Subject: Camera set for small sewers

Hello,

We survey sewers for towns and water companies, and rent sets to smaller contractors. We need a pipe inspection system: a six-wheel crawler with a pan-and-rotate camera, a hand reel with a distance counter, and a suitcase control unit. Please plan for 300 sets a year.

The pipes are 150 and 225 mm across. In both, the camera must sit within 10 mm of the pipe's centre. It must look square at every joint all the way round, and back to at least 100 degrees from straight ahead with none of itself in the picture. The crawler goes down manholes on a rope. It should drive at 20 m/min or more and pull out our full cable in a straight, wet pipe. Crawler and camera must stay tight at 1 bar.

The cable is the one we stock: 250 m long, 6.8 mm across, 13.75 kg, with two 1 mm² and four 0.14 mm² cores, breaking at 5 kN. The reel must wind and hold 20 N m at its drum. Distance should read to 1 %.

Our vans supply 24 V and 200 W. The set must also work for an hour without them. The operator stands in the rain with the controls open, and leans on their front edge with up to 100 N.

One person loads the van. Reel with cable may weigh 30 kg, crawler with camera 12 kg, and the whole set 50 kg. Reel and control unit travel as one, within 650 mm long, 500 mm wide and 1050 mm high. Loose handles may come off. Allow for jolts of 5 g.

We aim at a works cost of 9,000 euros a set, with any tooling paid off over three years' sales.

Regards,
Survey fleet manager

The designer's answer:

**What the pipe and the cable demand**

The tyres touch the pipe 50.5 mm either side of the middle. The pipe's centre is then √(75² − 50.5²) = 55.5 mm above the tyres' lowest line in a 150 mm pipe, and 100.5 mm above it in a 225 mm pipe. The camera's height must change.

250 m of cable weighs 135 N. At a friction of 0.4 it drags with 54 N. The crawler with camera weighs about 10.1 kg, or 99 N, so grip limits the pull before the motors do.

At the drum, 20 N m is 99 N of pull on a full coil (radius 202 mm) and 282 N near the core (71 mm).

**Choices that set the layout**

| Question | Taken | Alternative, and why it loses |
|---|---|---|
| Power through 250 m | 96 V, stepped down in the hull | 24 V: the cores have 8.8 Ω, so at most 24²/(4 × 8.8) = 16 W arrives |
| Wheel drive | one motor and a gear row per side | one motor per wheel: three pairs, each 90 mm long, need 270 mm, and the hull has 267 mm |
| Hull metal | brass | aluminium has a third of the density, and weight is grip here |
| Camera height | hand-set parallelogram | fixed height: at best 22.5 mm wrong in both pipes. A motor adds cost and a seal for a setting made once per job |
| Controls | case stands on the reel | case on the ground: the operator kneels in the wet |
| Hull process | milled from a block | casting: a tool to pay off over 900 hulls, and every seal face still needs milling |

**Six wheels from two motors**

The motors lie side by side, with their axes 28.4 mm apart. Each turns a 15:30 bevel pair onto a middle axle. Five module 1 gears of 50 teeth then reach the outer axles, since two pitch diameters make the 100 mm axle pitch. Different speeds left and right steer the crawler.

| Axis | Needed | Available |
|---|---|---|
| Wheels, each side | 99 N / 2 × 0.045 m = 2.2 N m, if tyres held their full weight | 1.6 × 2 = 3.2 N m, rated at 3 after losses |
| Rotate | 0.04 N m for 0.86 kg lying 5 mm off axis, plus seal drag | 0.06 × 72/16 = 0.27 N m, rated at 0.26 after losses |
| Pan | seal drag, to be measured | 0.08 × 48/16 = 0.24 N m, rated at 0.22 after losses |
| Drum | 20 N m | 105 N at the 190 mm crank |

Speed is 160/2 = 80 rpm on 90 mm wheels, or 22.6 m/min. At the 4.5 N m peak a gear tooth carries 4.5/0.025 = 180 N, about 80 MPa over its 5.5 mm width. The bevel pinion's teeth govern: 4.5/0.0128 = 350 N, about 280 MPa, where case-hardened steel bears some 430. Each axle runs in two 6801 bearings.

**Keeping 1 bar out**

Every shaft that turns in a wall of hull or camera has a pressure seal with two opposed lips, and a 1.5 mm cord seals both side plates and the deck. One bar of excess inside pushes on at most 260 × 60 mm of side plate: 1.6 kN, or 130 N on each of twelve M3 screws. Hull and camera have fill valves and pressure sensors, so a leak shows on the screen.

**A camera that can look back**

The housing turns endlessly on a hollow shaft with a slip ring. The head pans 135° each way in a fork. The fork's slot runs right across with bevelled edges, because a closed fork would stand in the backward view. Tolerance rings slip at 0.7 N m (rotate) and 0.5 N m (pan), above the motors' peaks, so a knock passes no more than that on to the gears. Two 79 mm links a side keep the camera level from 60 to 112 mm high.

**The reel: room, brake and count**

The coil fills 128 mm between the cage sides, from radius 67.5 out to 188 and 202 mm. Packed square that holds about 290 m, which leaves room for uneven winding.

A knob squeezes two linings on a disc, at a radius of 88 mm. Dry, at a friction of 0.4, 285 N would do. If rain halves the friction, they hold only 10 N m, so the brake is sized for 570 N: 2 × 0.2 × 570 × 0.088 = 20 N m. The M8 knob needs about 0.2 × 570 × 0.008 = 0.9 N m for that. The caliper's jaw sees 570 N × 14 mm = 8 N m, or 74 MPa, and the linings 1.8 MPa; they are bought for 2. The wet friction, and caliper and linings at that force, are to be tested. The caliper reaches round the disc, so the clamping force stays out of the drum's bearings. The crank passes 108 mm outside the released knob, which leaves room for a hand.

Near the core the cable pulls with 282 N at a height of 427 mm. That is 120 N m, against about 34 N m from the weight of reel and case with the cable out, so the reel would tip. It would already do so with a third of the cable out: at a radius of 165 mm, 20 N m is 121 N of pull, or 52 N m, against about 50 N m from the weight. A strap therefore runs from the frame straight back to the van or another fixed point, and is hooked in before the cable is let out. It hooks into a plate behind each upright, 405 mm up and level with the guide roller's axle, and a flat pull then leaves 282 × 0.022 = 6 N m. Each upright takes half the pull, which bends it with about 9 N m, or 26 MPa. The strap's two legs are 0.8 m long, so that they pass the drum on both sides. It is to come with the set and travel loose, and isn't in the model yet.

The counter slides 114 mm across the drum on two rods. An entry roller takes the changing angle from the coil. From there the cable runs straight under the sprung measuring wheel, however full the drum is. The wheel's groove is 36 mm across at its root, so 1 % is 0.36 mm of wear on that diameter.

**Controls in the rain**

The case sits on two tube horns, and a plunger locks one. Its lid opens 87° onto a front loop and becomes the desk. With 100 N on the lid's edge, 281 mm from the hinge, the loop takes about 196 N. Its legs see 98 N × 144 mm = 14 N m, or 42 MPa. Panel and screen tray have foam seals of their own, since the lid is open during work.

**Materials and processes at 300 a year**

| Pieces | Material | Process, and what it asks |
|---|---|---|
| Reel frame | S235 tube 19 × 1.5 | bent, coped, welded; one tube size and one hole saw for most joints |
| Plates, crank | S235, stainless 304 | laser-cut; flat outlines |
| Cage | S235 rod, 7 mm | rolled and sawn, welded in a jig |
| Hull | brass C360, nickel-plated | milled from three sides, drilled at the ends |
| Axles | stainless 420 | turned; seal lands hardened and ground |
| Wheel gears | 42CrMo4 | hobbed, hardened |
| Camera housing, fork, head | aluminium 6061 | turned first, then milled |
| Rollers, grip | acetal | turned |
| Case shell, lid, tray, feet | ABS | moulded, with draft; cross holes drilled in jigs to save slides |
| Tyres, fork buffers | natural rubber | moulded |
| Latches; lamp windows | PA12; white resin | printed, no tool |

Motors, bearings, slip rings, connectors, screen computer, battery and power converters are bought.

**Wires**

The cable's pairs carry power, CAN and video. They pass a slip ring in the near hub and the hollow drum shaft, and plug in behind a window in the drum's core. The camera lead arches from deck to carrier, 140 mm long for the 120 mm that the lowest setting takes.

**Building and mending**

The frame is welded and painted, then takes counter, brake, drum and crank. The case drops onto the horns. On the crawler, each side plate is built up with its axles and gears and closed as a unit. With deck, drive board and one side off, two pull dowels and three screws free both motors sideways. A worn cable is changed through the core's window.

**Check against the brief**

| Target | Verdict |
|---|---|
| Camera within 10 mm of centre | met: 4.5 mm high in 150 mm pipe, centred in 225 mm |
| Fits a 150 mm pipe | rigid parts met: highest point 104 mm, crown at 130 mm. The camera lead may brush the crown: to be tested |
| View all round, 100° back | endless rotation and 135° of pan; clear picture estimated to 120°, to be tested. Beyond that the camera sees itself. Looking down and back in a 225 mm pipe, it sees hull and front tyres sooner: the angle is to be worked out for its 75° lens, and the camera set further forward if that is under 100° |
| Let down on a rope | two eyes, 50 N each; hanging angle to be tested |
| 20 m/min | met, 22.6 at rated motor speed |
| Pulls 250 m | to be tested: needs a tyre grip of 0.54, and more for the reel's drag, which is to be measured. If the tyres slip, 1.9 kg of ballast is left within the 12 kg; it lowers 0.54 to 0.46 |
| Tight at 1 bar | to be tested |
| Drum 20 N m | met by calculation, down to half the dry friction; wet linings must be proven before release. 105 N at the crank is hard work for long (the buyer is to say how long it lasts; a gear would ease it), and with a third of the cable out 20 N m already tips the reel unless its strap is hooked in; near the core the pull is 282 N. The strap is to be tested at 282 N, with the reel so far from the manhole that the operator can stand safely before the desk |
| Distance to 1 % | to be tested; a slimy cable may slip |
| 24 V, 200 W | met by calculation: 141 W with both motors at their rating and all lamps on. At the hull converter's limit of 5 A it would be 196 W before the input diodes' losses, with no margin left, so the drive board slows the wheels to keep the hull's 24 V rail under 4.5 A. The crawler then takes 4.5 × 24 / 0.88 = 123 W and the cable 19 W, and the input is (123 + 19) / 0.91 + 18 = 174 W, with some 4 W more in the diodes. Motors at their rating and all lamps need 3.7 A, so only harder pulls are slowed. Battery charging would come on top: the power board pauses it while the 96 V converter draws over 2 A |
| One hour alone | met with a new battery: 176 Wh / 141 W = 1.2 h with both motors at their rating and all lamps on. Aged to 80 %, it lasts only 1.0 h so, but 141 Wh / 84 W = 1.7 h at a pull of 70 N |
| Rain, controls open | to be tested |
| 100 N on the edge | loop met at 42 of S235's 235 MPa; the strapped reel stays on its feet, at 100 N × 137 mm + 6 N m = 20 N m against about 34; lid and hinge to be tested |
| Masses 30, 12, 50 kg | estimated 27, 10.1 and, with the strap, 43.5 kg; to be weighed. Joined, reel and control unit come to 32.9 kg, too much if the 30 kg covers both: the buyer must decide, and until then the case is loaded by itself |
| 650 × 500 × 1050 mm | met: 584 × 435 × 950 mm, crank and its hub off |
| 5 g | to be tested; one 4 mm pin holds the case down, at 23 MPa; the horns' feet bend with about 289 N × 0.18 m / 2 = 26 N m, or 78 MPa |
| 9,000 euros | not costed: parts, work and a 900th of the moulds must be added up before release. Moulds only for case, tyres and buffers, one frame tube and a hand-set lift serve it |

The lift can't be changed once the crawler is in the pipe. That is the price of leaving out its motor.

design.py (build123d, millimetres) builds the pieces and their assembly, and ends with product, the parts list, where each made piece names the folder of its shop programs. Its other words: bodies: what moves as one, the first standing still; joins: how the copies of a body hold; joints: a tree, each at 0 in the pose drawn; loose: taken away before the rest moves; stops: copies that meet at the end of a range; loops: pins that close a linkage; couples: gears, screws, belts and cables; springs: their two ends; cables: drawn only; order: each copy with the way it comes from, and how far; show: about six seconds of the product at work; comes_out: pulls right out; limbs: a latch, tab or flap that bends as part of its piece; yearly: how many are made in a year; spec: the ratings, loads, sizes and flows of such a product; drives: what moves each axis; tools: tool points with their payload. Part 1 of 7:

FILE: design.py
"""Pipe inspection system: six-wheel crawler with pan-and-rotate camera, hand reel with counter, suitcase control unit."""

import functools
import math

from build123d import *


# ---- Reel frame: x along the reel, y along the drum's axis
TUBE, TUBE_WALL = 19, 1.5
COPE = TUBE + 0.2  # hole saw for the fishmouths
SIDE = 125  # each side frame from the middle
HUB_Z = 270
RAIL_Z = 25
CORNER_X, CORNER_R = 222, 32
APEX_Z = 276  # where the diagonals aim
HOOP_R = 272
KNEE_Z, KNEE_ANGLE, NECK_R = 437, 26, 50
TILT = 5  # cradle and case lean back
CRADLE_Z = 601  # cradle rail above the hub
HANDLE_X, HANDLE_RISE, HANDLE_R, REEL_HEIGHT = -149, 59, 45, 700
LOOP_ROOT, LOOP_RISE, LOOP_X, LOOP_R = 38, 17, 183, 50
HORN_X, HORN_Y, HORN_RISE, HORN_R, HORN_TOP = -80, 148, 30, 30, 694
CROSS_X = 212
FOOT_XS, FOOT_D, FOOT_H = (178, -129), 21, 4
GUSSET_X, GUSSET_T, GUSSET_LAP, GUSSET_HOLE = -148, 3, 6, (-192, 103)
ROD_R, ROD_ANGLES, ROD_D, ROD_PLATE_T, ROD_PLATE_EDGE = 252, (52.5, 32.2), 12, 4, 8
SLEEVE_D, SLEEVE_IN, SLEEVE_OUT, SLEEVE_BORE = 50, 85, 145, 33
STRAP_Z, STRAP_PLATE, STRAP_HOLE = 405, (29, 13), (16, 12)  # level with the guide roller's axle; the plate by length and half height, its hole by distance from the tube and diameter
# ---- Drum
RIM_R, CAGE_ROD, CAGE_Y, SPOKES, SPOKE_PHASE = 230, 7, 70, 8, 14
DISC_D, DISC_T, DISC_BOSS_D, DISC_BOSS_L = 146, 8, 56, 10
CORE_D, CORE_BORE, CORE_PCD, CORE_SCREWS, CORE_SEAT = 135, 115, 125, 8, 5
CORE_HALF = CAGE_Y - DISC_T / 2
COIL_R, COIL_FAR_R, TETHER = 202, 188, 6.8
WEB_R, WEB_T = 140, 1.5  # sheets between the far spokes give the cage a smooth face where it passes the caliper
CORE_WINDOW, ANCHOR_HALF, ANCHOR_BELLY, ANCHOR_SCREW = (40, 26), 25.8, (33, 38), (43, 46.5, 8)  # window and belly by floor and half width, and a screw's seat
FERRULE, FERRULE_END, FERRULE_LEAN = (14, 28), 22, 15  # the tether's aramid is potted in it, and its front face bears in the anchor
RAMP_R, RAMP_END, RAMP_W, RAMP_LIP = 34, 52, TETHER + 0.4, 3  # the tether rises to the core's surface on 5.5 of its diameters
DRUM_PLUG, DRUM_PLUG_ANGLE, ROTOR_SLEEVE = (13, 44), -70, (12, 10)
SHAFT_D, SHAFT_BORE, SHAFT_NEAR, SHAFT_FLAT = 25, 8.5, 144, 11.5
DRUM_BEARING, DRUM_BEARING_Y, DRUM_SEAL = (25, 37, 7), 133, (25, 35, 7)  # 6805, behind a seal in the sleeve's inner end
SET_SCREW_Y = CORE_HALF + DISC_T + 4
CRANK_Y, CRANK_T, CRANK_R, CRANK_SQUARE, CRANK_ANGLE, GRIP_D, GRIP_L = 254, 8, 190, 17, 194, 28, 95  # it sweeps 108 outside the brake knob, for a hand's 100 (ISO 13854)
SQUARE_Y, SQUARE_D, CRANK_HUB_D, CRANK_PILOT, CRANK_STUD = 172, 22, 36, 20, 100  # crank and hub come off the shaft's square for transport
GRIP_SCREW, ARM_SCREW = (12, 90, 10, 16, 18, 8), (5, 6, 4, 8, 9, 4)  # shoulder screws: shoulder, thread and head, each by diameter and length
BRAKE_R, BRAKE_DISC, BRAKE_DISC_Y, BRAKE_Y, BRAKE_LUG_T, BRAKE_STUD = 88, (110, 200, 3), 81, 107, 8, 30  # 570 N on the two linings (1.8 MPa) hold 20 N m at a wet friction of 0.2
CALIPER_X, CALIPER_HALF, CALIPER_JAW, CALIPER_SCREWS = (56, 120), 16, (76, 102, 75), (62, 114)  # the jaw by its tip, root and back
PAD_D, PAD_L, PAD_FLOOR, LINING_T = 20, 10, 3.5, 1.5
SPRINGS = {"Brake spring": (2, 13, 3, 15.7, 13), "Arm spring": (0.9, 7, 10, 24, 17)}  # wire, outside, coils, free and fitted length: drag up to 7 N m, and 30 N on the tether
HOUSING_D, HOUSING_L, HOUSING_WALL, HOUSING_FLOOR, HOUSING_COVER_T = 100, 35, 6, 5, 3
HOUSING_PCD, HOUSING_FIX_PCD, HOUSING_PILOT, SOCKET_Z, COVER_SUNK, COVER_RECESS = 94, 43.5, (32, 2), 20, 1.2, (84, 0.4)
COVER_SPIGOT, WEEP_D, WEEP_Z = 5, 2, 6.5  # the spigot carries an O-ring, and condensate leaves at the lowest point
SLIP_RING_D, SLIP_RING_L, SLIP_RING_FLANGE, SLIP_RING_PCD = 22, 24, 35, 28.5
PLUG_LEAD = (48, 36)  # where the lead leaves an angled plug
TIE_LEAD, CAP_HANG, PLUG_ROLL = 3, 43, 20
COIL_LEAD, COIL_LEAD_D, COIL_LEAD_X, COIL_LEAD_Y, COIL_LEAD_Z, COIL_LEAD_TURNS = 6.5, 28, -89, -160, (432, 215), 26
LEAD_ANGLE = 70  # the counter's lead enters the housing here
# ---- Counter head: u forward, v up, from the upper rod
HEAD_Y, HEAD_SLOPE, HEAD_GAP, HEAD_PLATE_T = -47, 5.7, 46, 2
HEAD_TOP, HEAD_BOTTOM, HEAD_NOSE, HEAD_REAR = 9, -70, 138, -13
SLIDER_D, SLIDER_NECK, SLIDER_NEAR, SLIDER_FAR = 18, 15, 66, 37  # the long ends stop the head on the rod plates, one on each side
ROD_RING, ROD_RING_Y = (11.5, 1.5), 110
METER_AT, METER_D, METER_W, METER_ROOT, METER_NOTCH = (73, -1), 40, 14, 36, 22.5
PINCH_D, PINCH_ROOT, PINCH_V, PINCH_HUB, NIP = 26, 18, 12, 14, 0.5  # the tether lifts the wheel's arm off its stop by NIP
ENTRY_D, ENTRY_ROOT, ENTRY_W, ENTRY_HUB, ENTRY_RUN = 44, 36, 12, 12, 35  # it takes the bend from the coil so far before the wheel, and passes between the rims
FLOOR_U, FLOOR_SCREWS = (77, 113), [(78, -42), (89, -30)]
ARM_AT, ARM_W, ARM_NOSE, ARM_HUMP, ARM_SPRING_U = (34, -3), (10.4, 16.2), (105.5, -14, -8), (75, 7), 101.5  # the nose by its end, underside and top
HEAD_OPEN, HEAD_STOP_R, HEAD_STOP_D = 25, 22, 7  # the top swings up about the upper rod, and lets the tether's plug through
GUIDE_AT, GUIDE_D, GUIDE_ROOT, GUIDE_NOSE = (143, -51), 60, 38, 16
ROLLER_PIN_D = 8
NOSE_BLOCK, REAR_BLOCK = (96, HEAD_NOSE, -20), (14, 41, -13)  # from, to, underside
KNOB_U, THUMB_AT, THUMB_L, CLIP_AT = 120, (114, -11), 12, (30, 0)
TOP_SCREWS = [(u, w) for u in (18, 133) for w in (-17, 17)]
ENCODER_D, ENCODER_L, ENCODER_PCD, ENCODER_BOSS, ENCODER_SHAFT, ENCODER_GLAND = 40, 36.5, 30, 12, 6, (6, -32, 27.5)
ENCODER_CAP_SCREWS = (35, 2, 18)  # pitch circle, count and first angle
# ---- Control unit: X across, Y up along the lid, Z out of the lid, from the middle of the parting face
CASE_AT = (24, 0, 780)
CASE_HALF, CASE_TAPER, CASE_TOP, CASE_BOTTOM, CASE_CORNER = 205, 0.095, 126, -133, 22
CASE_WALL, CASE_DEEP, CASE_BAND, CASE_STEP, CASE_DRAFT = 3.5, 137, 18, 7, TILT
FLANGE_T, FLANGE_W, BACK_SLOPE = 4, 3.5, 6
NOTCH_Y, NOTCH_TOP, NOTCH_BOTTOM = 106, 26, 18
BACK_GROOVES, GROOVE_DEEP, SIDE_GROOVE_Z = [(-14, 12), (45, 74)], 12, -33
LID_BAND, LID_DEEP, LID_STEP, LID_EDGE = 12, 26, 9, 6
TAB_HALF, TAB_Y, TAB_DEEP, TAB_RIBS, LID_RECESS = 46, 142, 18, (-16, -8, 0, 8, 16), (100, 58, 0.6)
TONGUE, LID_FOAM = (5, 6.9, 5.8), (4.6, 8.6, 4)  # from and to, inside the rim, and height: the foam is squeezed by a third, with some 25 N on each latch
RIB_W, RIB_PROUD, TOP_RIBS, BOTTOM_RIBS, MIDDLE_RIBS, TOP_RIB_Y, BOTTOM_RIB_Y = 4, 3, (93, 106, 142, 155), (116, 129, 166, 179), (16, 34), 68, -65
HINGE_Y, HINGE_R, HINGE_PIN, PIN_SEAT, SHELL_LUGS = -139, 5.5, 4, 3.95, (183.6, 161.4, 133.6, 38.6, 11.4)
LATCH_X, LATCH_W, LATCH_PIVOT, LATCH_OPEN = 124, 29.5, (126, 19), 214
LATCH_BARB, LATCH_LEG, LATCH_ROOT, LATCH_FLEX = 0.6, (5.1, 7), -15, 8  # the leg springs at some 35 N, and the barb snaps behind a bead under the rim
LATCH_CORD, LATCH_GAP = 2, 1.6  # an O-ring squeezed on each side keeps a latch where it is put
PIN_LENGTHS, PIN_HEAD = {"Hinge pin": 75, "Middle hinge pin": 32, "Latch pin": 70}, (7, 2)
HANDLE_Z, HANDLE_SPAN, HANDLE_H, HANDLE_W = -40, 112, 55, 22
CASE_FOOT_X, CASE_FOOT_W, CASE_FOOT_Z, CASE_FOOT_NOSE, CASE_FOOT_WALL = (-102, 37), 47, 617, (18, 627), 2.2
CASE_FOOT_LEAN = 3  # of the face above the nose, where the mould's halves shut on each other
SOCKET_STEPS, SOCKET_BORE, SOCKET_MOUTH = ((30, 23, 47), (26, 47, 118)), 19.8, (24, 8)  # along a horn, from the cradle rail
SOCKET_FLAT, SOCKET_SCREW_Z, PLUNGER_Z = 11.7, 110, 40
PLUNGER_D, PLUNGER_PIN, PLUNGER_TRAVEL, PLUNGER_THREAD, PLUNGER_HEX, PLUNGER_KNOB = 8, 4, 4, 15, (10, 5), (18, 17)
TRAY_T, TRAY_FACE, TRAY_FLOOR, TRAY_HALF, TRAY_Y = 2.5, -1, -42, 178, 96
TRAY_R = TRAY_T / 2  # inside each corner, and a wall more outside it
TRAY_SCREWS = [(s * x, y) for s in (-1, 1) for x, y in ((172, 112), (195, -117))]
SCREEN, SCREEN_FRAME, SCREEN_SCREWS = (172, 130), 8, [(x, y) for x in (-108, 108) for y in (-62, 62)]
SCREEN_FOAM, SCREEN_BOSS = (6, 2), 1.4  # the bosses set the foam's squeeze
STOP_AT, SWITCH_AT, TRAY_WAY = (140, 58), (-140, 72), (135, -62)  # the buttons flank the screen and are worked with the lid open
USB_AT, USB_THREAD, USB_BACK = [(146, 24), (146, -28)], 22, 24  # the surveys leave on a memory stick
TRAY_GAP, TRAY_FOAM = 2.3, 3  # foam tape round the tray, squeezed by 30 % against the drafted wall
POWER_BOARD, POWER_AT, POWER_HOLES = (54, 110), (-144, 0), [(x, y) for x in (-18, 18) for y in (-50, 50)]
POWER_PLUGS = {"supply": (-13, -38), "battery": (13, -38), "converter": (-13, 38), "computer": (13, 38), "stop": (-19, 14), "main": (0, -2.5)}
CONVERTER, CONVERTER_EAR, CONVERTER_HOLES = (61, 57.9, 12.7), 10, [(x, y) for x in (-25.4, 25.4) for y in (-24.15, 24.15)]  # half brick
SINK, SINK_AT, SINK_FINS, SINK_WINDOW, SINK_GASKET = (110, 84, 10), (83, -66), (10, 12, 2), (64, 62), (1, 0.8)  # on the case's back, 3.4 K/W; fins by count, height and thickness
SINK_SCREWS = [(x, s * y) for s in (-1, 1) for x, y in ((-42, 28), (0, 36), (42, 28))]
BATTERY, BATTERY_AT, BATTERY_SCREWS = (150, 68, 42), (-55, -58), [(-55, 0), (55, 0)]
LINK_SOCKET_AT, JACK_AT = (-150, -36), (150, -36)
PANEL_Z, PANEL_T, PANEL_FOAM = 3.7, 2, (9, 13, 4)  # the panel closes the lid from rim to rim, and squeezes its foam by 30 %
PANEL_SCREWS = [(s * x, y) for s in (-1, 1) for x, y in ((57, 104), (170, 104), (183, -3), (188, -111), (63, -111))]
JOYSTICK_X, JOYSTICK_HOLE, JOYSTICK_CASE, KEYPAD, PANEL_WAY = 135, 22, (-15, 15, -23, 23), (190, 120), (-60, -85)
PANEL_BOARD, PANEL_BOARD_AT, PANEL_BOARD_HOLES, PANEL_STANDOFF = (90, 40), (0, -25), [(x, y) for x in (-40, 40) for y in (-15, 15)], (3, 4.2, 8)
PANEL_PLUGS = {"computer": (-26, -14), "keypad": (0, -15), "left stick": (-39, 0), "right stick": (39, 0)}
# ---- Crawler: X forward, Y left, Z up, from the floor under the middle axle
CRAWLER_AT, DRIVE_OUT = (459, 51, 0), 400
AXLE_Z, AXLE_PITCH, WHEEL_D = 45, 100, 90
HULL_REAR, HULL_FRONT, HULL_HALF, HULL_BOTTOM, HULL_TOP, DECK_Z, NOSE_R = -133, 132, 36, 13, 77, 81, 6
DECK_FRONT, DECK_T, DECK_HALF, DECK_BLOCK, DECK_BLOCK_HALF, DECK_BLOCK_TOP = -1, 6, 34, (-74, -46), 11, 100
DECK_SCREWS = [(x, y) for x in (-128, -66, -6) for y in (-29.5, 29.5)]
VALVE_AT, GLAND_Z, GLAND, DECK_HOLLOW, DECK_SEAM = (-88, 15), 93.5, (8, 5, 11, 13, 4), (-122, -52, 10), -22
RECESS_HALF, RECESS_FLOOR, RECESS_R, STEP_X, STEP_Z, LIP_Z, LIP_BOW = 22, 22, 14, 38, 65, 23, 3  # the lower links land on the step
BAY, BAY_HALF, BAY_FLOOR, LEDGE_Z, WELL_X = (-125, -9), 22, 65, 68, -109
DRIVE_PLUGS = {"tether": (-43.5, -1), "left motor": (-34.5, 0), "right motor": (-25.5, 0), "camera": (-17, 0), "resistor": (-26, 15)}
DRIVE_BOARD, DRIVE_BOARD_X, DRIVE_HOLES = (98, 42), -59, [(x, y) for x in (-45, 45) for y in (-17, 17)]
RESISTOR, RESISTOR_X, RESISTOR_WAY = (28, 32, 1), -80, (-19, -11, 3)  # the brake resistor lies on the bay's floor, and its lead comes up by a notch in the board
MODULE, MODULE_X, GAP_PAD = (24.8, 22.8, 7.2), 18.5, (22, 20, 5)  # the step-down converter on the board, and the pad that takes its heat to the deck
GEAR_ROOM_R, GEAR_ROOM_Y, WINDOW, WINDOW_HALF, CROWN_ROOM_X = 27, 28, (-123, -9.5), 16, 20
PILOT_BUSH, PILOT_WALL = (8, 12, 8), 12  # carries a drive axle's inner end, in the wall between the crown gears
DOWEL, SIDE_DOWELS, DOWEL_DEEP = 3, [(x, 17.5) for x in (-117, 117)], 4.5
DOWEL_SLOT = 4  # the rear dowel places a side plate; the front one, in a slot of this length, keeps it from turning
PULL_DOWEL = (5, 10, 3, 6)  # DIN 7979 D, and its thread: an M3 screw draws it out, and frees the motors
CORD, CORD_GROOVE, CORD_DEEP = 1.5, 2, 1.2  # O-ring cord, squeezed by a fifth
SIDE_T, SIDE_LUG = 6, [(14, 77), (25, 92, 6), (43, 92, 6), (51, 83, 4), (84, 83, 4), (92, 77)]
SIDE_SCREWS = [(x, AXLE_Z + dz) for x in (-126, -75, -25, 25, 75, 126) for dz in (-25, 25)]
NOSE_T, NOSE_BACK, NOSE_SCREW_Y, NOSE_SCREW_ZS = 2, 52, 29, (30, 62)
EYE_AT, EYE_RISE, EYE_L, EYE_Y = (34, 85), 12, 30, 32.5
EYE_D, EYE_SHANK, EYE_SCREW = 12, 6.6, (6, 5, 5, 6, 10, 4.5)  # each eye swings into the pull on a shoulder screw that is tight on the side plate
TAIL_Z, TAIL_FLANGE, TAIL_PCD, TAIL_THREAD, TAIL_L, TAIL_BORE = 60, 36, 29, 20, 20, 12
TAIL_COLLAR, TAIL_NOSE, TAIL_WAY, INSERT_KEY = (14, 3), (9, 6), 9, 2.5  # the insert's collar and keyed nose, by diameter and length
GUARD_LINE, GUARD_D, GUARD_SLEEVE = [(-185, 0, 60), (-259, -9, 54), (-336, -39, 37), (-384, -80, 24)], 13, [(14, 0), (15.5, 50), (13, 56), (10, 58), (8.5, 90)]  # bend guard; its sleeve by diameter and length
GEAR_M, GEAR_TEETH, GEAR_Y, GEAR_W, GEAR_BACKLASH = 1, 50, 30.2, 5.5, 0.1
AXLE_BEARING, BEARING_YS, SEAL, SEAL_Y = (12, 21, 5), (36.2, 43.2), (14, 22, 4), 48.8  # 6801
CARTRIDGE_SPIGOT, CARTRIDGE_D, CARTRIDGE_END = 26, 30, 53
GEAR_SEAT, KEY_W, SHORT_KEY, LONG_KEY, KEY_SUNK, KEYWAY_OVER, AXLE_SQUARE = 10, 3, 6, 16, 1.8, 1.4, 9  # DIN 6885 key
IDLER_BUSH, IDLER_STEM, IDLER_STEM_L = (8, 11, 5), 6, 4.5
HUB_D, HUB_IN, HUB_WEB, HUB_OUT, HUB_BORE = 57, 43, 54, 58, 32
LOCK_D, LOCK_TOP_D, LOCK_H = 33, 21, 4.5
TYRE_CROWN, TYRE_SIDE_R, LUGS, LUG_GAP, LUG_DEEP = (45, 50.5), 32, 30, 3, 2
MOTOR_D, MOTOR_L, MOTOR_Y, MOTOR_X, MOTOR_PCD, MOTOR_BOSS, MOTOR_SHAFT = 28, 90, 14.2, -29, 22, 16, 6
BULKHEAD_T, BEVEL_TEETH, BEVEL_FACE, BEVEL_FRONT, PINION_BACK = 12.5, (15, 30), 5, 19.2, 26.5
NEEDLE_BEARING, NEEDLE_SEAT, NEEDLE_X = (10, 14, 10), 13.97, -26.7  # HK1010 in an R6 seat: it takes the tooth force off the motor's shaft
# ---- Lift
PIVOT_X, PIVOT_ZS, LINK_RUN, LINK_RISE, LINK_W, LINK_T, LINK_Y = 12, (74, 93), 70, 37, 15, 3, 14.1
CAMERA_Z, CAMERA_LOW = 101, 60  # height of the camera's axis: as set, and lowest; at 112 the links close on each other
LIFT_PIN_D, LIFT_SPIGOT, WASHER_T = 8, 6, 0.5
BASE_X, BASE_FOOT, BASE_TOP, BASE_SCREW = (1, 20), (37.5, 74), 102, (28.5, 7)
CARRIER_X, CARRIER_HALF, CARRIER_Z, CARRIER_EAR, CARRIER_BROW, CAP_T = (92, 118), 19, (-22, 36), (75, -8), (22, 3), 4
CARRIER_EDGE = 1.5
CAP_SCREWS = [(109, -12), (97, 12)]
LOCK_KNOB_D, LOCK_KNOB_L = 22, 11
# ---- Camera: z forward from the carrier's face, x to the left, y up
SPIGOT_D, SPIGOT_L, NECK_D, NECK_L, LOCK_Z, NECK_HOLE = 24, 18, 34, 8.4, -4.5, 30
SPIGOT_STEP, SPIGOT_NOSE, SPIGOT_RING_Z, INSERT_D = 9, 20, -14.5, 12  # the O-ring rides on the thinner nose, clear of lock screw and key pin
KEY_PIN, KEY_PIN_Z, KEY_PIN_TIP = (2.5, 10), -4, 10.7  # it enters its slot 6 mm before the camera is home
CAM_SEAL, CAM_BEARING, CAM_BEARING_Z, CAM_SEAT, CAM_BORE, CAM_SHAFT_END = (20, 26, 4), (17, 26, 5), 15, 15, 8.5, 33.5  # 6803
CAM_D, CAM_REAR_D, CAM_REAR, CAM_CONE, CAM_SPLIT, FLUTES, FLUTE_R, FLUTE_DEEP = 74, 44, 10, 22, 56, 12, 12, 1.5
CAM_ROOM, CAM_PLATE_Z, CAM_PLATE_T, CAM_PLATE_HOLE, CAM_VALVE_Z = 54, 29, 2, 23, 25.5
CAM_PLATE_PCD, CAM_PLATE_ANGLES = 59, (45, 150, 270)  # uneven, so that the plate fits one way
CAM_MOUTH, CAM_THROAT, CAM_THROAT_Z = 64, 65.5, (48, 50)  # the fork's O-ring passes the screw holes in the wider throat
CAM_HOLLOW, THRUST_WASHER = (33.6, 17), (20.2, 36, 1.5)  # inside diameter and floor of the hollow round the bearings; the washer takes knocks on the nose
FINE_M, ROTATE_TEETH, PAN_TEETH, PINION_TEETH, FINE_W, FINE_BACKLASH = 0.5, 72, 48, 16, 3, 0.06
ROTATE_CLUTCH, PAN_CLUTCH = (16, 5), (7, 4)  # tolerance rings in the gears' bores, by diameter and width: they slip at a knock
MINI_BODY, MINI_GEARS, MINI_CAN, MINI_PITCH, MINI_BOSS, MINI_SHAFT, MINI_FLAT, MINI_SUNK = (12, 10, 27), 9, 15, 9, 4, 3, 1, 0.4  # N20 gear motor
WORM_BOX, WORM_T, WORM_HOLES, WORM_ANGLE = (-6, 16, -12, 6), 12, [(-3, -9), (13, 1)], 217.5  # N20 worm gear motor, from its output shaft
CAM_BOARD_D, CAM_BOARD_Z, CAM_BOARD_HOLES, CAM_ROTOR, CAM_GROMMET = 50, 37, [(-19, 0), (5, 19), (5, -19)], 5, 7
CAM_STANDOFF = (2.5, 4.2, CAM_BOARD_Z - CAM_PLATE_Z)  # clinched flush in the motor plate, so that no screw tip comes near the gear behind it
CAM_PLUGS = {"slip ring": (5, 8.5), "head": (-11, 0), "motor": (5, -8.5)}
FORK_D, FORK_SPIGOT_Z, FORK_ROOM, FORK_TAPER, FORK_TIP, FORK_TIP_D, FORK_TIP_HALF = 72, 44, 48, 70, 121, 56, 14
FORK_SCREW_Z, FORK_SCREW_ANGLES, SLOT_HALF, SLOT_FLOOR, SLOT_FILLET = 52, (45, 135, 225, 315), 18.5, 60.5, 6
SLOT_BEVEL = (29.5, 30)  # the slot runs right across, and from here its edges fall away at this angle, so that the camera can look back
PAN_Z, CHEEK_FLAT, COVER_T, COVER_W, COVER_Z, COVER_SCREW = 95, 31, 1.5, 24, (72, 106), ((79, 97), 8.6)
CHEEK_WAY, CHEEK_WAY_Z, CHEEK_FLOOR, FORK_NICHE, FORK_SCREW_DEEP = 12, 78, 23, 18, 6.8
MOTOR_NICHE, MOTOR_NICHE_Z = (-7.5, 7.5, 16, 28.5, 3), 59
PAN_RANGE, PAN_STOP_R, PAN_GROOVE, PAN_GROOVE_DEEP = 135, 12, 4, 2.5  # a screw's tip runs in a groove in the head's side
GUARD_T, GUARD_SCREW, GUARD_GROOVES = 8, (22.5, 8), (-3.5, 0, 3.5)
BALL_R, BALL_HALF, BALL_BAND, BALL_SPLIT, BALL_FRONT = 34, 18, 5, 17, 32.5
BALL_ROOM, BALL_ROOM_Y, BALL_LEDGE, MOTOR_ROOM_Y, MOTOR_ROOM_Z = 10.5, 25.5, -10.5, 20.5, -22.5
TAG_NICHE = (-1, 19, 8.4)  # room round the pan motor's tags and their sleeves: x, y and diameter
PAN_SEAL, PAN_BEARING, PAN_BEARING_X = (8, 12, 3), (6, 12, 3), 11.5  # the seal lies outside the bearing
TRUNNION_END, TRUNNION_SEAT, TRUNNION_BORE, TRUNNION_DRAW, PAN_GEAR_X = 5.5, 9, 3.05, 6, 7
TRUNNION_RING, TRUNNION_GROOVE, TRUNNION_RING_X = (7, 1), (7.4, 1.3), 20.85  # an O-ring in each seat keeps the slot's water out of the cheek
LINER = (2.4, 3.2, CHEEK_FLOOR + 1 - TRUNNION_END)  # the wires twist in it as the head pans
BRACKET_X, BRACKET_EAR, BRACKET_TOP, BRACKET_SCREW = (5, 6.5), (1.5, 25), -5.5, (4.4, 22.7)
LENS_D, LENS_RING, GLASS_Z, GLASS_T, BEZEL_SCREW, BEZEL_SEAT, MODULE_SCREW = 14, 19, 29.5, 1.5, 14.2, 27, 9.5
BEZEL_DOTS, BEZEL_DOT_D = [(-11.2, 6.2), (11.2, 6.2)], 1.6
HEAD_BOARD, HEAD_BOARD_T, HEAD_NOTCH, HEAD_SPACER = (-9.5, 6, 24.5), 1, (-6.5, 8, 18), (2.2, 4, 3)  # behind the camera module; the leads pass its notches, away from the gears
HEAD_PLUGS = {"trunnion": (-1.75, 3.2), "camera": (-1.75, -3.2), "upper lamp": (-1, -15), "lower lamp": (-1, 15), "motor": (-1, -20.7), "sensor": (-1, 20.7)}
O_RINGS = {"Cover": 85, "Tail": 14.5, "Plug": 14, "Spigot": 17, "Fork": 61}  # their bores
BONDED_SEAL = (3.6, 7.5, 1)  # under an M3 screw's head
GRIND = 0.1  # left a side on the lands that the seals run on
GASKET_SHEET, GASKET_T = 0.5, 0.4  # as cut, and as squeezed
LAMP_R, LAMP_SPAN, LAMP_W, LAMP_Z, LAMP_BOARD_W, LAMP_BOARD_Z, LAMP_WAY = 16.5, 78, 9.4, 25, 7, 21, 4.5


def sin(a):
    return math.sin(math.radians(a))


def cos(a):
    return math.cos(math.radians(a))


def tan(a):
    return math.tan(math.radians(a))


def polar(r, a):
    return r * cos(a), r * sin(a)


def circle_of(pcd, count, first=0):
    return [polar(pcd / 2, first + 360 * k / count) for k in range(count)]


# ---- Sizes that follow from those above
CORNER_Z = RAIL_Z + CORNER_R
DIAGONAL = math.degrees(math.atan2(APEX_Z - CORNER_Z, CORNER_X) - math.asin(CORNER_R / math.hypot(CORNER_X, APEX_Z - CORNER_Z)))
NECK_X = (CRADLE_Z - KNEE_Z) / (1 / tan(KNEE_ANGLE) - tan(TILT))
NECK_Z = CRADLE_Z + NECK_X * tan(TILT)
NECK_BACK = NECK_R * tan((90 + KNEE_ANGLE + TILT) / 2)
NECK_AT = (NECK_X - NECK_BACK * sin(KNEE_ANGLE) - NECK_R * cos(KNEE_ANGLE), NECK_Z - NECK_BACK * cos(KNEE_ANGLE) + NECK_R * sin(KNEE_ANGLE))
NECK_FAR = math.hypot(NECK_AT[0], NECK_AT[1] - HUB_Z)
HOOP_TOP = math.degrees(math.atan2(NECK_AT[1] - HUB_Z, NECK_AT[0]) - math.acos((HOOP_R**2 + NECK_FAR**2 - NECK_R**2) / (2 * HOOP_R * NECK_FAR)))
HOOP_FOOT = math.degrees(math.asin((APEX_Z - HUB_Z) * cos(DIAGONAL) / HOOP_R)) - DIAGONAL
LOOP_START = (NECK_AT[0] + NECK_R * cos(LOOP_ROOT), NECK_AT[1] + NECK_R * sin(LOOP_ROOT))
LOOP_Z = LOOP_START[1] + (LOOP_X - LOOP_START[0]) * tan(LOOP_RISE)
RODS = [polar(ROD_R, a) for a in ROD_ANGLES]  # from the hub
ROD_HALF = SIDE - ROD_PLATE_T / 2
LOWER_ROD = tuple(Vector(RODS[1][0] - RODS[0][0], RODS[1][1] - RODS[0][1]).rotate(Axis.Z, HEAD_SLOPE))[:2]
HEAD_HALF = HEAD_GAP / 2 + HEAD_PLATE_T
CASE_BELLY = CASE_AT[2] + (CASE_BOTTOM + CASE_STEP) * cos(TILT) - CASE_BAND * sin(TILT)  # height of the shell's level underside
CASE_FOOT_BROW = CASE_FOOT_NOSE[0] - (CASE_BELLY - CASE_FOOT_NOSE[1]) * tan(CASE_FOOT_LEAN)
CORE_SPOTS = circle_of(CORE_PCD, CORE_SCREWS, 180 / CORE_SCREWS)
RAMP_AT = polar(CORE_D / 2 + 0.1 - RAMP_R, RAMP_END + FERRULE_LEAN)  # the ramp's centre, as the ferrule leans
FERRULE_AT = (RAMP_AT[0] + RAMP_R + RAMP_W / 2, FERRULE_END - FERRULE[1] / 2, FERRULE[0] / 2 + 0.1 - ANCHOR_HALF)
RUN_FAR = (METER_ROOT + GUIDE_ROOT) / 2 + TETHER - NIP  # from the entry roller past the wheel to the guide roller the tether is straight, however full the drum is
RUN_SLOPE = math.degrees(math.acos(RUN_FAR / math.dist(METER_AT, GUIDE_AT)) - math.atan2(GUIDE_AT[0] - METER_AT[0], METER_AT[1] - GUIDE_AT[1]))
RUN = Pos(METER_AT) * Rot(0, 0, -RUN_SLOPE) * Pos(0, NIP - (METER_ROOT + TETHER) / 2)
PINCH_AT, ENTRY_AT = (tuple((RUN * Pos(u, -(root + TETHER) / 2)).position)[:2] for u, root in ((0, PINCH_ROOT), (-ENTRY_RUN, ENTRY_ROOT)))
ROLLERS = [GUIDE_AT, PINCH_AT, ENTRY_AT]
PAD_Y = BRAKE_DISC_Y + BRAKE_DISC[2]
BRAKE_NUT_Y = PAD_Y + PAD_FLOOR + SPRINGS["Brake spring"][4]
HORN_L = HORN_TOP - CRADLE_Z - HORN_X * tan(TILT)
BLOCK_HALF = HEAD_GAP / 2 - 0.05
SCREEN_Z = TRAY_FLOOR - TRAY_T + SCREEN_FRAME - SCREEN_BOSS
AXLE_XS = (AXLE_PITCH, 0, -AXLE_PITCH)
IDLER_XS = (AXLE_PITCH / 2, -AXLE_PITCH / 2)
SIDE_OUT = HULL_HALF + SIDE_T
LINK_L = math.hypot(LINK_RUN, LINK_RISE)
LINK_ANGLE = math.degrees(math.atan2(LINK_RISE, LINK_RUN))
LIFT_LOW, LIFT_HIGH = math.degrees(math.asin((LINK_RISE + CAMERA_LOW - CAMERA_Z) / LINK_L)), math.degrees(math.acos(LINK_W / (PIVOT_ZS[1] - PIVOT_ZS[0])))
GUARD_END = Plane(GUARD_LINE[-1], z_dir=(-0.6, -1, -0.2))
BASE_HALF = LINK_Y - WASHER_T
CARRIER_PINS = [(PIVOT_X + LINK_RUN, z + LINK_RISE - CAMERA_Z) for z in PIVOT_ZS]
ROTATE_CENTRES, PAN_CENTRES = (FINE_M * (z + PINION_TEETH) / 2 for z in (ROTATE_TEETH, PAN_TEETH))
ROTATE_GEAR_Z = CAM_BEARING_Z + 2 * CAM_BEARING[2]
ROTATE_HUB, ROTATE_RIM_Z = 6, ROTATE_GEAR_Z + 0.5
CAM_PLATE_SCREWS = [polar(CAM_PLATE_PCD / 2, a) for a in CAM_PLATE_ANGLES]
PAN_PINION = polar(PAN_CENTRES, WORM_ANGLE)
BRACKET_SCREWS = [(BRACKET_SCREW[0], s * BRACKET_SCREW[1]) for s in (-1, 1)]
MINI_TAGS = MINI_BODY[2] - MINI_GEARS - MINI_CAN
HEAD_BOARD_Z = BALL_SPLIT - 1.6 - HEAD_SPACER[2]
ROTATE_REACH, PAN_REACH = CAM_PLATE_Z + CAM_PLATE_T - ROTATE_RIM_Z, PAN_GEAR_X - BRACKET_X[0] + FINE_W  # from the motors' faces to their pinions' ends

LOW, HIGH = (Align.CENTER, Align.CENTER, Align.MIN), (Align.CENTER, Align.CENTER, Align.MAX)
CUT, KEEP = Mode.SUBTRACT, Mode.INTERSECT
UP, DOWN, AHEAD, ASTERN, LEFT, RIGHT = (0, 0, 1), (0, 0, -1), (1, 0, 0), (-1, 0, 0), (0, 1, 0), (0, -1, 0)
CLEAR = {1.6: 1.8, 2: 2.2, 2.5: 2.7, 3: 3.4, 4: 4.5, 5: 5.5, 6: 6.6, 8: 9}
PITCH = {1.6: 0.35, 2: 0.4, 2.5: 0.45, 3: 0.5, 4: 0.7, 5: 0.8, 6: 1, 8: 1.25, 10: 1.5}
PRESS = 0.03  # interference between two made pieces
SEAT = 0.012  # a bearing's or seal's seat is so much under its ring (N7)
BOND = 0.04  # room for retaining compound, off the shaft
PLAY = 0.05  # running clearance, off the shaft
LEAD_IN = (1.5, 0.55)  # 20 degrees before a seal's seat: along the axis, and across


# ---- Sketches and features that many pieces share
def path(points, closed=False):
    """Edges through the points. (point, r) rounds that corner; [point] is a point on an arc between its neighbours."""
    spots = [Vector(*p[0]) if isinstance(p[0], (tuple, Vector)) else Vector(*p) for p in points]
    stations = []
    for k, (p, at) in enumerate(zip(points, spots)):
        if isinstance(p, list):
            stations.append((at, True))
        elif isinstance(p, tuple) and isinstance(p[0], (tuple, Vector)) and p[1]:
            back, on = (spots[k - 1] - at).normalized(), (spots[(k + 1) % len(spots)] - at).normalized()
            half = back.get_angle(on) / 2
            stations += [(at + back * (p[1] / tan(half)), False), (at + (back + on).normalized() * (p[1] / sin(half) - p[1]), True), (at + on * (p[1] / tan(half)), False)]
        else:
            stations.append((at, False))
    stations += stations[:1] * closed
    edges = []
    for k, (at, on_arc) in enumerate(stations[1:], 1):
        if on_arc:
            edges.append(Edge.make_three_point_arc(stations[k - 1][0], at, stations[k + 1][0]))
        elif not stations[k - 1][1] and (at - stations[k - 1][0]).length > 1e-6:
            edges.append(Edge.make_line(stations[k - 1][0], at))
    return edges


def outline(points, plane=Plane.XY):
    """A face through (x, y) points; (x, y, r) is a rounded corner, [x, y] a point on an arc."""
    face = Face(Wire(path([[tuple(p)] if isinstance(p, list) else (p[:2], p[2]) if len(p) > 2 else p for p in points], closed=True)))
    return plane * (face if face.normal_at().Z > 0 else -face)


def rectangle(x0, x1, y0, y1, r=0, plane=Plane.XY):
    return outline([(x0, y0, r), (x1, y0, r), (x1, y1, r), (x0, y1, r)], plane)


def arc_slot(r, width, a, b, plane=Plane.XY):
    """A slot with round ends along a circle about the origin, from angle a to b."""
    half, middle = width / 2, (a + b) / 2
    tip = lambda at, way: list(Vector(polar(r, at)) + Vector(polar(half, at + 90 * way)))[:2]
    return outline([polar(r + half, a), list(polar(r + half, middle)), polar(r + half, b), tip(b, 1), polar(r - half, b), list(polar(r - half, middle)), polar(r - half, a), tip(a, -1)], plane)


def d_section(r, flat):
    half = math.sqrt(r**2 - flat**2)
    return [(flat, half), [-r, 0], (flat, -half)]


def side_view(y):
    """The plane at y on which (x, z) are drawn; it faces -y."""
    return Plane.XZ.offset(-y)


def turned(*points, mode=Mode.ADD):
    """Revolves a half section of (radius, z) points about z."""
    revolve(outline(points, Plane.XZ), Axis.Z, mode=mode)


def stepped(*steps, bore=0, edge=0.4, mode=Mode.ADD):
    """A round body of (diameter, from, to) steps along z, with a lead-in at both ends."""
    points = [p for d, z0, z1 in steps for p in ((d / 2, z0), (d / 2, z1))]
    (r0, z0), (r1, z1) = points[0], points[-1]
    ends = ([(r0 - edge, z0), (r0, z0 + edge)], [(r1, z1 - edge), (r1 - edge, z1)]) if edge else (points[:1], points[-1:])
    turned((bore / 2, z0), *ends[0], *points[1:-1], *ends[1], (bore / 2, z1), mode=mode)


def bored(*steps, edge=0.3, ends=(True, True)):
    """Cuts (diameter, from, to) steps along z, with a lead-in at the ends named."""
    points = [p for d, z0, z1 in steps for p in ((d / 2, z0), (d / 2, z1))]
    (r0, z0), (r1, z1) = points[0], points[-1]
    first = [(r0 + edge, z0), (r0, z0 + edge)] if ends[0] else points[:1]
    last = [(r1, z1 - edge), (r1 + edge, z1)] if ends[1] else points[-1:]
    turned((0, z0), *first, *points[1:-1], *last, (0, z1), mode=CUT)


def block(x0, x1, y0, y1, z0, z1, r=0, mode=Mode.ADD):
    extrude(rectangle(*sorted((x0, x1)), *sorted((y0, y1)), r, Plane.XY.offset(min(z0, z1))), abs(z1 - z0), mode=mode)


def holes(spots, facing, d, depth, mode=CUT):
    """Holes from the spots inward, in a face that looks along `facing`."""
    with Locations(*[Plane(at, z_dir=facing) for at in spots]):
        Cylinder(d / 2, depth, align=HIGH, mode=mode)


def ridges(part):
    """The edges at which two faces meet in an outside corner."""
    normals = {}
    for face in part.faces():
        for edge in face.edges():
            normals.setdefault(edge, []).append(face.normal_at(edge @ 0.5))
    return ShapeList(edge for edge, (a, b) in normals.items() if a.get_angle(b) > 20 and not part.is_inside(edge @ 0.5 + (a - b) * 0.05))


def countersunk(spots, facing, size, depth):
    """Clearance holes for ISO 10642 screws."""
    holes(spots, facing, CLEAR[size], depth)
    with Locations(*[Plane(at, z_dir=facing).offset(0.5) for at in spots]):
        Cone(0, 1.12 * size + 0.5, 1.12 * size + 0.5, align=HIGH, mode=CUT)


def shifted(spots, by):
    return [(by[0] + x, by[1] + y) for x, y in spots]


def at_z(spots, z):
    return [(x, y, z) for x, y in spots]


def at_y(spots, y):
    return [(x, y, z) for x, z in spots]


def bent_tube(corners):
    """Sweeps the frame's tube along a centre line."""
    line = Wire(path(corners))
    across = Plane(line @ 0, z_dir=line % 0)
    sweep(Face(Wire.make_circle(TUBE / 2, across), [Wire.make_circle(TUBE / 2 - TUBE_WALL, across)]), line)


def coped(copes):
    """Fishmouths: (place, direction, diameter) of the tubes that are met."""
    for at, along, d in copes:
        with Locations(Plane(at, z_dir=along)):
            Cylinder(d / 2, 3 * TUBE, mode=CUT)


def flank(m, teeth, backlash, r):
    """Half the angle of an involute tooth at radius r."""
    involute = lambda a: math.degrees(math.tan(a) - a)
    base = m * teeth / 2 * cos(20)
    return 90 / teeth - math.degrees(backlash / 2 / (m * teeth)) + involute(math.radians(20)) - involute(math.acos(min(base / r, 1)))


def gear_outline(m, teeth, backlash, z):
    """Involute teeth of 20 degrees, one of them on +x."""
    pitch = m * teeth / 2
    root, tip = pitch - 1.25 * m, pitch + m
    start = max(root, pitch * cos(20))
    side = [(r, flank(m, teeth, 2 * backlash, r)) for r in (root, start, (start + tip) / 2, tip)]
    points = []
    for k in range(teeth):
        for way, run in ((-1, side), (1, side[::-1])):
            points += [list(polar(r, 360 * k / teeth + way * a)) if r == side[2][0] else polar(r, 360 * k / teeth + way * a) for r, a in run]
    return outline(points, Plane.XY.offset(z))


def keyway_in_bore(bore, z0, z1):
    block(0, bore / 2 + KEYWAY_OVER, -KEY_W / 2, KEY_W / 2, z0, z1, mode=CUT)


def keyway_in_shaft(d, z0, z1):
    with BuildSketch(Plane.YZ.offset(d / 2 - KEY_SUNK)) as slot:
        with Locations((0, (z0 + z1) / 2)):
            SlotOverall(z1 - z0, KEY_W, rotation=90)
    extrude(slot.sketch, KEY_SUNK, mode=CUT)


def square_end(flats, z0, z1):
    """Four flats on a shaft's end."""
    extrude(rectangle(-flats, flats, -flats, flats, 0, Plane.XY.offset(z0)) - rectangle(-flats / 2, flats / 2, -flats / 2, flats / 2, 0, Plane.XY.offset(z0)), z1 - z0, UP, mode=CUT)


# ---- Standard parts
def make_screw(name):
    """ISO 4762, 7380, 10642 and 4026 screws, studding and tapping screws, by their names."""
    kind, size = name.split()
    d, length = map(float, size.lstrip("M").split("x"))
    r, tip = d / 2, 0.12 * d
    wide, high = {"ISO4762": ({2: 3.8, 2.5: 4.5, 3: 5.5, 4: 7, 5: 8.5, 6: 10}.get(d), d), "ISO7380": (1.75 * d if d > 5 else 1.9 * d, 0.55 * d), "TAPPING": (5.5, 2.4)}.get(kind, (0, 0))
    if kind == "ISO10642":
        head = [(r, -0.62 * d), (1.12 * d, 0)]
    elif kind == "ISO4762":
        head = [(r, 0), (wide / 2, 0), (wide / 2, 0.9 * high), (wide / 2 - 0.1 * high, high)]
    elif wide:
        head = [(r, 0), (wide / 2, 0), (wide / 2, 0.15 * high), [0.38 * wide, 0.7 * high], (0.22 * wide, high)]
    else:
        head = [(r, 0)]
    with BuildPart() as screw:
        turned((0, -length), *([(0.3, -length), (r, 0.8 * d - length)] if kind == "TAPPING" else [(r - tip, -length), (r, tip - length)]), *head, (0, high))
        if kind != "ROD":
            with BuildSketch(Plane.XY.offset(high)):
                RegularPolygon({"ISO4762": 0.4, "ISO4026": 0.25}.get(kind, 0.3) * d, 6, major_radius=False)
            extrude(amount=-0.4 * d, mode=CUT)
    return screw.part


def make_ring(bore, outside, width, edge=0):
    """Washers, bushes, spacers, dowels and discs."""
    with BuildPart() as ring:
        stepped((outside, 0, width), bore=bore, edge=edge)
    return ring.part


def make_inner_ring(bore, outside, width):
    return make_ring(bore, bore + 0.32 * (outside - bore), width)


def make_outer_ring(bore, outside, width):
    return make_ring(bore + 0.32 * (outside - bore) + 0.4, outside, width, 0.3)


def make_o_ring(bore, cord):
    with BuildPart() as ring:
        Torus((bore + cord) / 2, cord / 2)
    return ring.part


def make_circlip(groove, thick, wide, lug):
    """DIN 471, sprung into its groove."""
    with BuildPart() as clip:
        with BuildSketch():
            with Locations((0, 0.2 * wide)):
                Circle(groove / 2 + 0.8 * wide)
            with Locations((0, -0.3 * groove)):
                Rectangle(2.4 + 2 * lug, groove, align=(Align.CENTER, Align.MAX))
            Circle(groove / 2 + lug, mode=KEEP)
            Circle(groove / 2, mode=CUT)
            Rectangle(2.4, groove, align=(Align.CENTER, Align.MAX), mode=CUT)
        extrude(amount=thick)
    return clip.part


def make_key(length):
    """DIN 6885 form A."""
    with BuildPart() as key:
        with BuildSketch():
            SlotOverall(length, KEY_W)
        extrude(amount=KEY_W)
        chamfer(key.faces().sort_by(Axis.Z)[0].edges() + key.faces().sort_by(Axis.Z)[-1].edges(), 0.2)
    return key.part


def make_shaft_seal(size=SEAL):
    """Pressure seal with two short lips back to back: the inner one keeps the filling in, the outer one the sewage out, and grease lies between them."""
    shaft, outside, width, k = size[0] / 2, size[1] / 2, size[2], (size[1] - size[0]) / 8
    half = [(shaft, 0.8), (shaft + 0.5 * k, 0.2), (shaft + 1.5 * k, 0.2), (shaft + 1.7 * k, width / 2 - 0.6), (outside - 1.2 * k, width / 2 - 0.6), (outside - 1.2 * k, 0), (outside, 0)]
    with BuildPart() as seal:
        turned((shaft + 0.5 * k, width / 2), *half, *[(r, width - z) for r, z in half[::-1]])
    return seal.part


def make_drum_seal():
    """DIN 3760 AS; its closed face is the upper one."""
    shaft, outside, width = (DRUM_SEAL[0] - BOND) / 2, DRUM_SEAL[1] / 2, DRUM_SEAL[2]
    with BuildPart() as seal:
        turned((outside, 0), (outside, width), (shaft, width), (shaft, width - 0.5), (shaft + 1, width - 2), (shaft, 1.5), (shaft + 0.7, 0.3), (shaft + 2, 0.3), (shaft + 2.2, width - 2), (outside - 1.5, width - 2), (outside - 1.5, 0))
    return seal.part


def make_pull_dowel(d, length, thread, deep):
    with BuildPart() as dowel:
        stepped((d, 0, length), edge=0.4)
        holes([(0, 0, length)], UP, thread, deep)
    return dowel.part


def hexagon(flats, z0, z1):
    with BuildSketch(Plane.XY.offset(z0)) as six:
        RegularPolygon(flats / 2, 6, major_radius=False)
    extrude(six.sketch, z1 - z0)


def make_gland(thread, stem, flats, height, cable):
    with BuildPart() as gland:
        stepped((thread, -stem, 2), (thread + 0.6, 2, 4), (flats - 1, 4, height), edge=0.8)
        hexagon(flats, 0, 2.5)
        hexagon(flats, 4, height - 3)
        bored((cable + 0.1, -stem, height))
    return gland.part


def make_fill_valve(thread, cap, height):
    """Pin valve under its slotted cap."""
    with BuildPart() as valve:
        stepped((thread, -thread, 0), (cap, 0, height))
        block(-cap, cap, -0.5, 0.5, height - 1, height, mode=CUT)
    return valve.part


def make_nut(thread, flats, height):
    with BuildPart() as nut:
        hexagon(flats, 0, height)
        bored((thread, 0, height))
    return nut.part


def make_rubber_foot():
    with BuildPart() as foot:
        turned((0, -FOOT_H), (FOOT_D / 2, -FOOT_H, 1.5), (FOOT_D / 2, 0), (2.5, 0), (2.5, 5), (0, 5))
    return foot.part


def make_ball_knob():
    """DIN 319, 32 across, with an M8 stud."""
    with BuildPart() as ball:
        with Locations((0, 0, 13)):
            Sphere(16)
        split(bisect_by=Plane.XY)
        stepped((8, -20, 1))
    return ball.part


def make_star_knob():
    """DIN 6336, 40 across, with an M8 stud."""
    with BuildPart() as knob:
        with BuildSketch(Plane.XY.offset(13)) as star:
            Circle(20)
            with PolarLocations(22.5, 7):
                Circle(6, mode=CUT)
            fillet(star.vertices(), 2)
        extrude(amount=13)
        stepped((8, -BRAKE_STUD, 0), (14, 0, 13))
    return knob.part


def make_thumb_screw(thread, length, head, height):
    """DIN 464."""
    with BuildPart() as screw:
        stepped((thread, -length, 0), (2 * thread, 0, 1.5 * thread), (head, 1.5 * thread, height))
        holes([(0, 0, height)], UP, 4, 1)
    return screw.part


def make_shoulder_screw(shoulder, length, thread, stud, head, height):
    """ISO 7379."""
    with BuildPart() as screw:
        stepped((thread, -stud, 0), (shoulder, 0, length), (head, length, length + height))
        with BuildSketch(Plane.XY.offset(length + height)):
            RegularPolygon(shoulder / 4, 6, major_radius=False)
        extrude(amount=-height / 2, mode=CUT)
    return screw.part


def coil_spring(name):
    wire, outside, _, _, fitted = SPRINGS[name]
    return make_ring(outside - 2 * wire, outside, fitted)

def make_plunger_body():
    """Index plunger, M8 x 1."""
    with BuildPart() as body:
        stepped((PLUNGER_D, -PLUNGER_THREAD, 1), edge=0.6)
        hexagon(PLUNGER_HEX[0], 0, PLUNGER_HEX[1])
        holes([(0, 0, PLUNGER_HEX[1])], UP, PLUNGER_PIN + 0.06, PLUNGER_HEX[1] + PLUNGER_THREAD)
    return body.part


def make_plunger_pin():
    r, low, high = PLUNGER_KNOB[0] / 2, PLUNGER_HEX[1] + 0.3, PLUNGER_KNOB[1]
    with BuildPart() as pin:
        stepped((PLUNGER_PIN, -PLUNGER_THREAD - PLUNGER_TRAVEL, low + 1), edge=0.3)
        turned((0, low), (0.6 * r, low), [0.65 * r, low + 0.3 * high], (r, low + 0.6 * high), (r, low + 0.75 * high), [0.55 * r, low + 0.94 * high], (0, low + high))
    return pin.part


def make_cable_tie(beside, held=TUBE):
    """Drawn round a frame tube or shaft along z, and round the lead of that diameter which lies against it on +x."""
    with BuildPart() as tie:
        with BuildSketch(Plane.XY.offset(-1.8)):
            for grow, mode in ((1.1, Mode.ADD), (0, CUT)):
                big, small, far = held / 2 + grow, beside / 2 + grow, (held + beside) / 2
                lean = math.degrees(math.acos((big - small) / far))
                ends = [(far + small * cos(lean), way * small * sin(lean)) for way in (-1, 1)]
                add(outline([ends[0], [far + small, 0], ends[1], polar(big, lean), [-big, 0], polar(big, -lean)]), mode=mode)
        extrude(amount=3.6)
        block(held / 2 + beside + 0.3, held / 2 + beside + 4.6, -2.5, 2.5, -2.6, 2.6, 0.8)
    return tie.part


# ---- Reel frame. Flat frames are drawn in (x, height) on their own XY
def triangle_line():
    run = (APEX_Z - RAIL_Z) / tan(DIAGONAL)
    start = SLEEVE_D / 2 - 9
    return [(start * cos(DIAGONAL), APEX_Z - start * sin(DIAGONAL)), ((run, RAIL_Z), CORNER_R), ((-run, RAIL_Z), CORNER_R), (-start * cos(DIAGONAL), APEX_Z - start * sin(DIAGONAL))]


TRIANGLE_COPES = [((0, HUB_Z, 0), UP, SLEEVE_D)]


def make_side_triangle():
    with BuildPart() as tube:
        bent_tube(triangle_line())
        coped(TRIANGLE_COPES)
    return tube.part


def hoop_line():
    return [polar(HOOP_R, HOOP_TOP), [polar(HOOP_R, 0)], polar(HOOP_R, HOOP_FOOT)]


def hoop_copes():
    x, y = polar(HOOP_R, HOOP_TOP)
    return [((x, y, 0), (NECK_AT[1] - HUB_Z - y, x - NECK_AT[0], 0), COPE), ((*polar(HOOP_R, HOOP_FOOT), 0), (*polar(1, -DIAGONAL), 0), COPE)]


def make_hoop():
    with BuildPart() as tube:
        bent_tube(hoop_line())
        coped(hoop_copes())
    return tube.part


def upright_line():
    """From one hub up over the neck and back as the cradle rail, across as the rear handle, and down to the other hub."""
    rear_z = CRADLE_Z + HANDLE_X * tan(TILT)
    rise = (REEL_HEIGHT - TUBE / 2 - rear_z) / cos(TILT)
    half = [(0, SIDE, HUB_Z + SLEEVE_D / 2 - 3, 0), (0, SIDE, KNEE_Z, NECK_R), (NECK_X, SIDE, NECK_Z, NECK_R), (HANDLE_X, SIDE, rear_z, HANDLE_R),
            (HANDLE_X - rise * sin(TILT), SIDE - rise / tan(HANDLE_RISE), REEL_HEIGHT - TUBE / 2, HANDLE_R)]
    return [((x, -y, z), r) for x, y, z, r in half] + [((x, y, z), r) for x, y, z, r in half[::-1]]


UPRIGHT_COPES = [((0, s * SIDE, HUB_Z), LEFT, SLEEVE_D) for s in (-1, 1)]


def make_upright():
    with BuildPart() as tube:
        bent_tube(upright_line())
        coped(UPRIGHT_COPES)
    return tube.part


def loop_line():
    x, z = LOOP_START
    return [(x, -SIDE, z), ((LOOP_X, -SIDE, LOOP_Z), LOOP_R), ((LOOP_X, SIDE, LOOP_Z), LOOP_R), (x, SIDE, z)]


LOOP_COPES = [((LOOP_START[0], s * SIDE, LOOP_START[1]), (-sin(LOOP_ROOT), 0, cos(LOOP_ROOT)), COPE) for s in (-1, 1)]


def make_front_loop():
    with BuildPart() as tube:
        bent_tube(loop_line())
        coped(LOOP_COPES)
    return tube.part


def horn_line():
    out = HORN_Y - SIDE
    return [(0, 0), ((out, out * tan(HORN_RISE)), HORN_R), (out, HORN_L)]


HORN_COPES, HORN_HOLE = [((0, 0, 0), UP, COPE)], (HORN_Y - SIDE, PLUNGER_Z, TUBE / 2)


def make_horn():
    with BuildPart() as tube:
        bent_tube(horn_line())
        coped(HORN_COPES)
        holes([HORN_HOLE], UP, PLUNGER_PIN + 0.5, TUBE)
    return tube.part


CROSS_COPES = [((0, 0, s * SIDE), AHEAD, COPE) for s in (-1, 1)]


def make_cross_tube():
    with BuildPart() as tube:
        stepped((TUBE, -SIDE, SIDE), bore=TUBE - 2 * TUBE_WALL, edge=0)
        coped(CROSS_COPES)
    return tube.part


STUB_COPES = [((0, 0, RAIL_Z - FOOT_H), AHEAD, COPE)]


def make_foot_stub():
    with BuildPart() as stub:
        stepped((FOOT_D, 0, RAIL_Z - FOOT_H - 3))
        coped(STUB_COPES)
        holes([(0, 0, 0)], DOWN, 5, 9)
    return stub.part
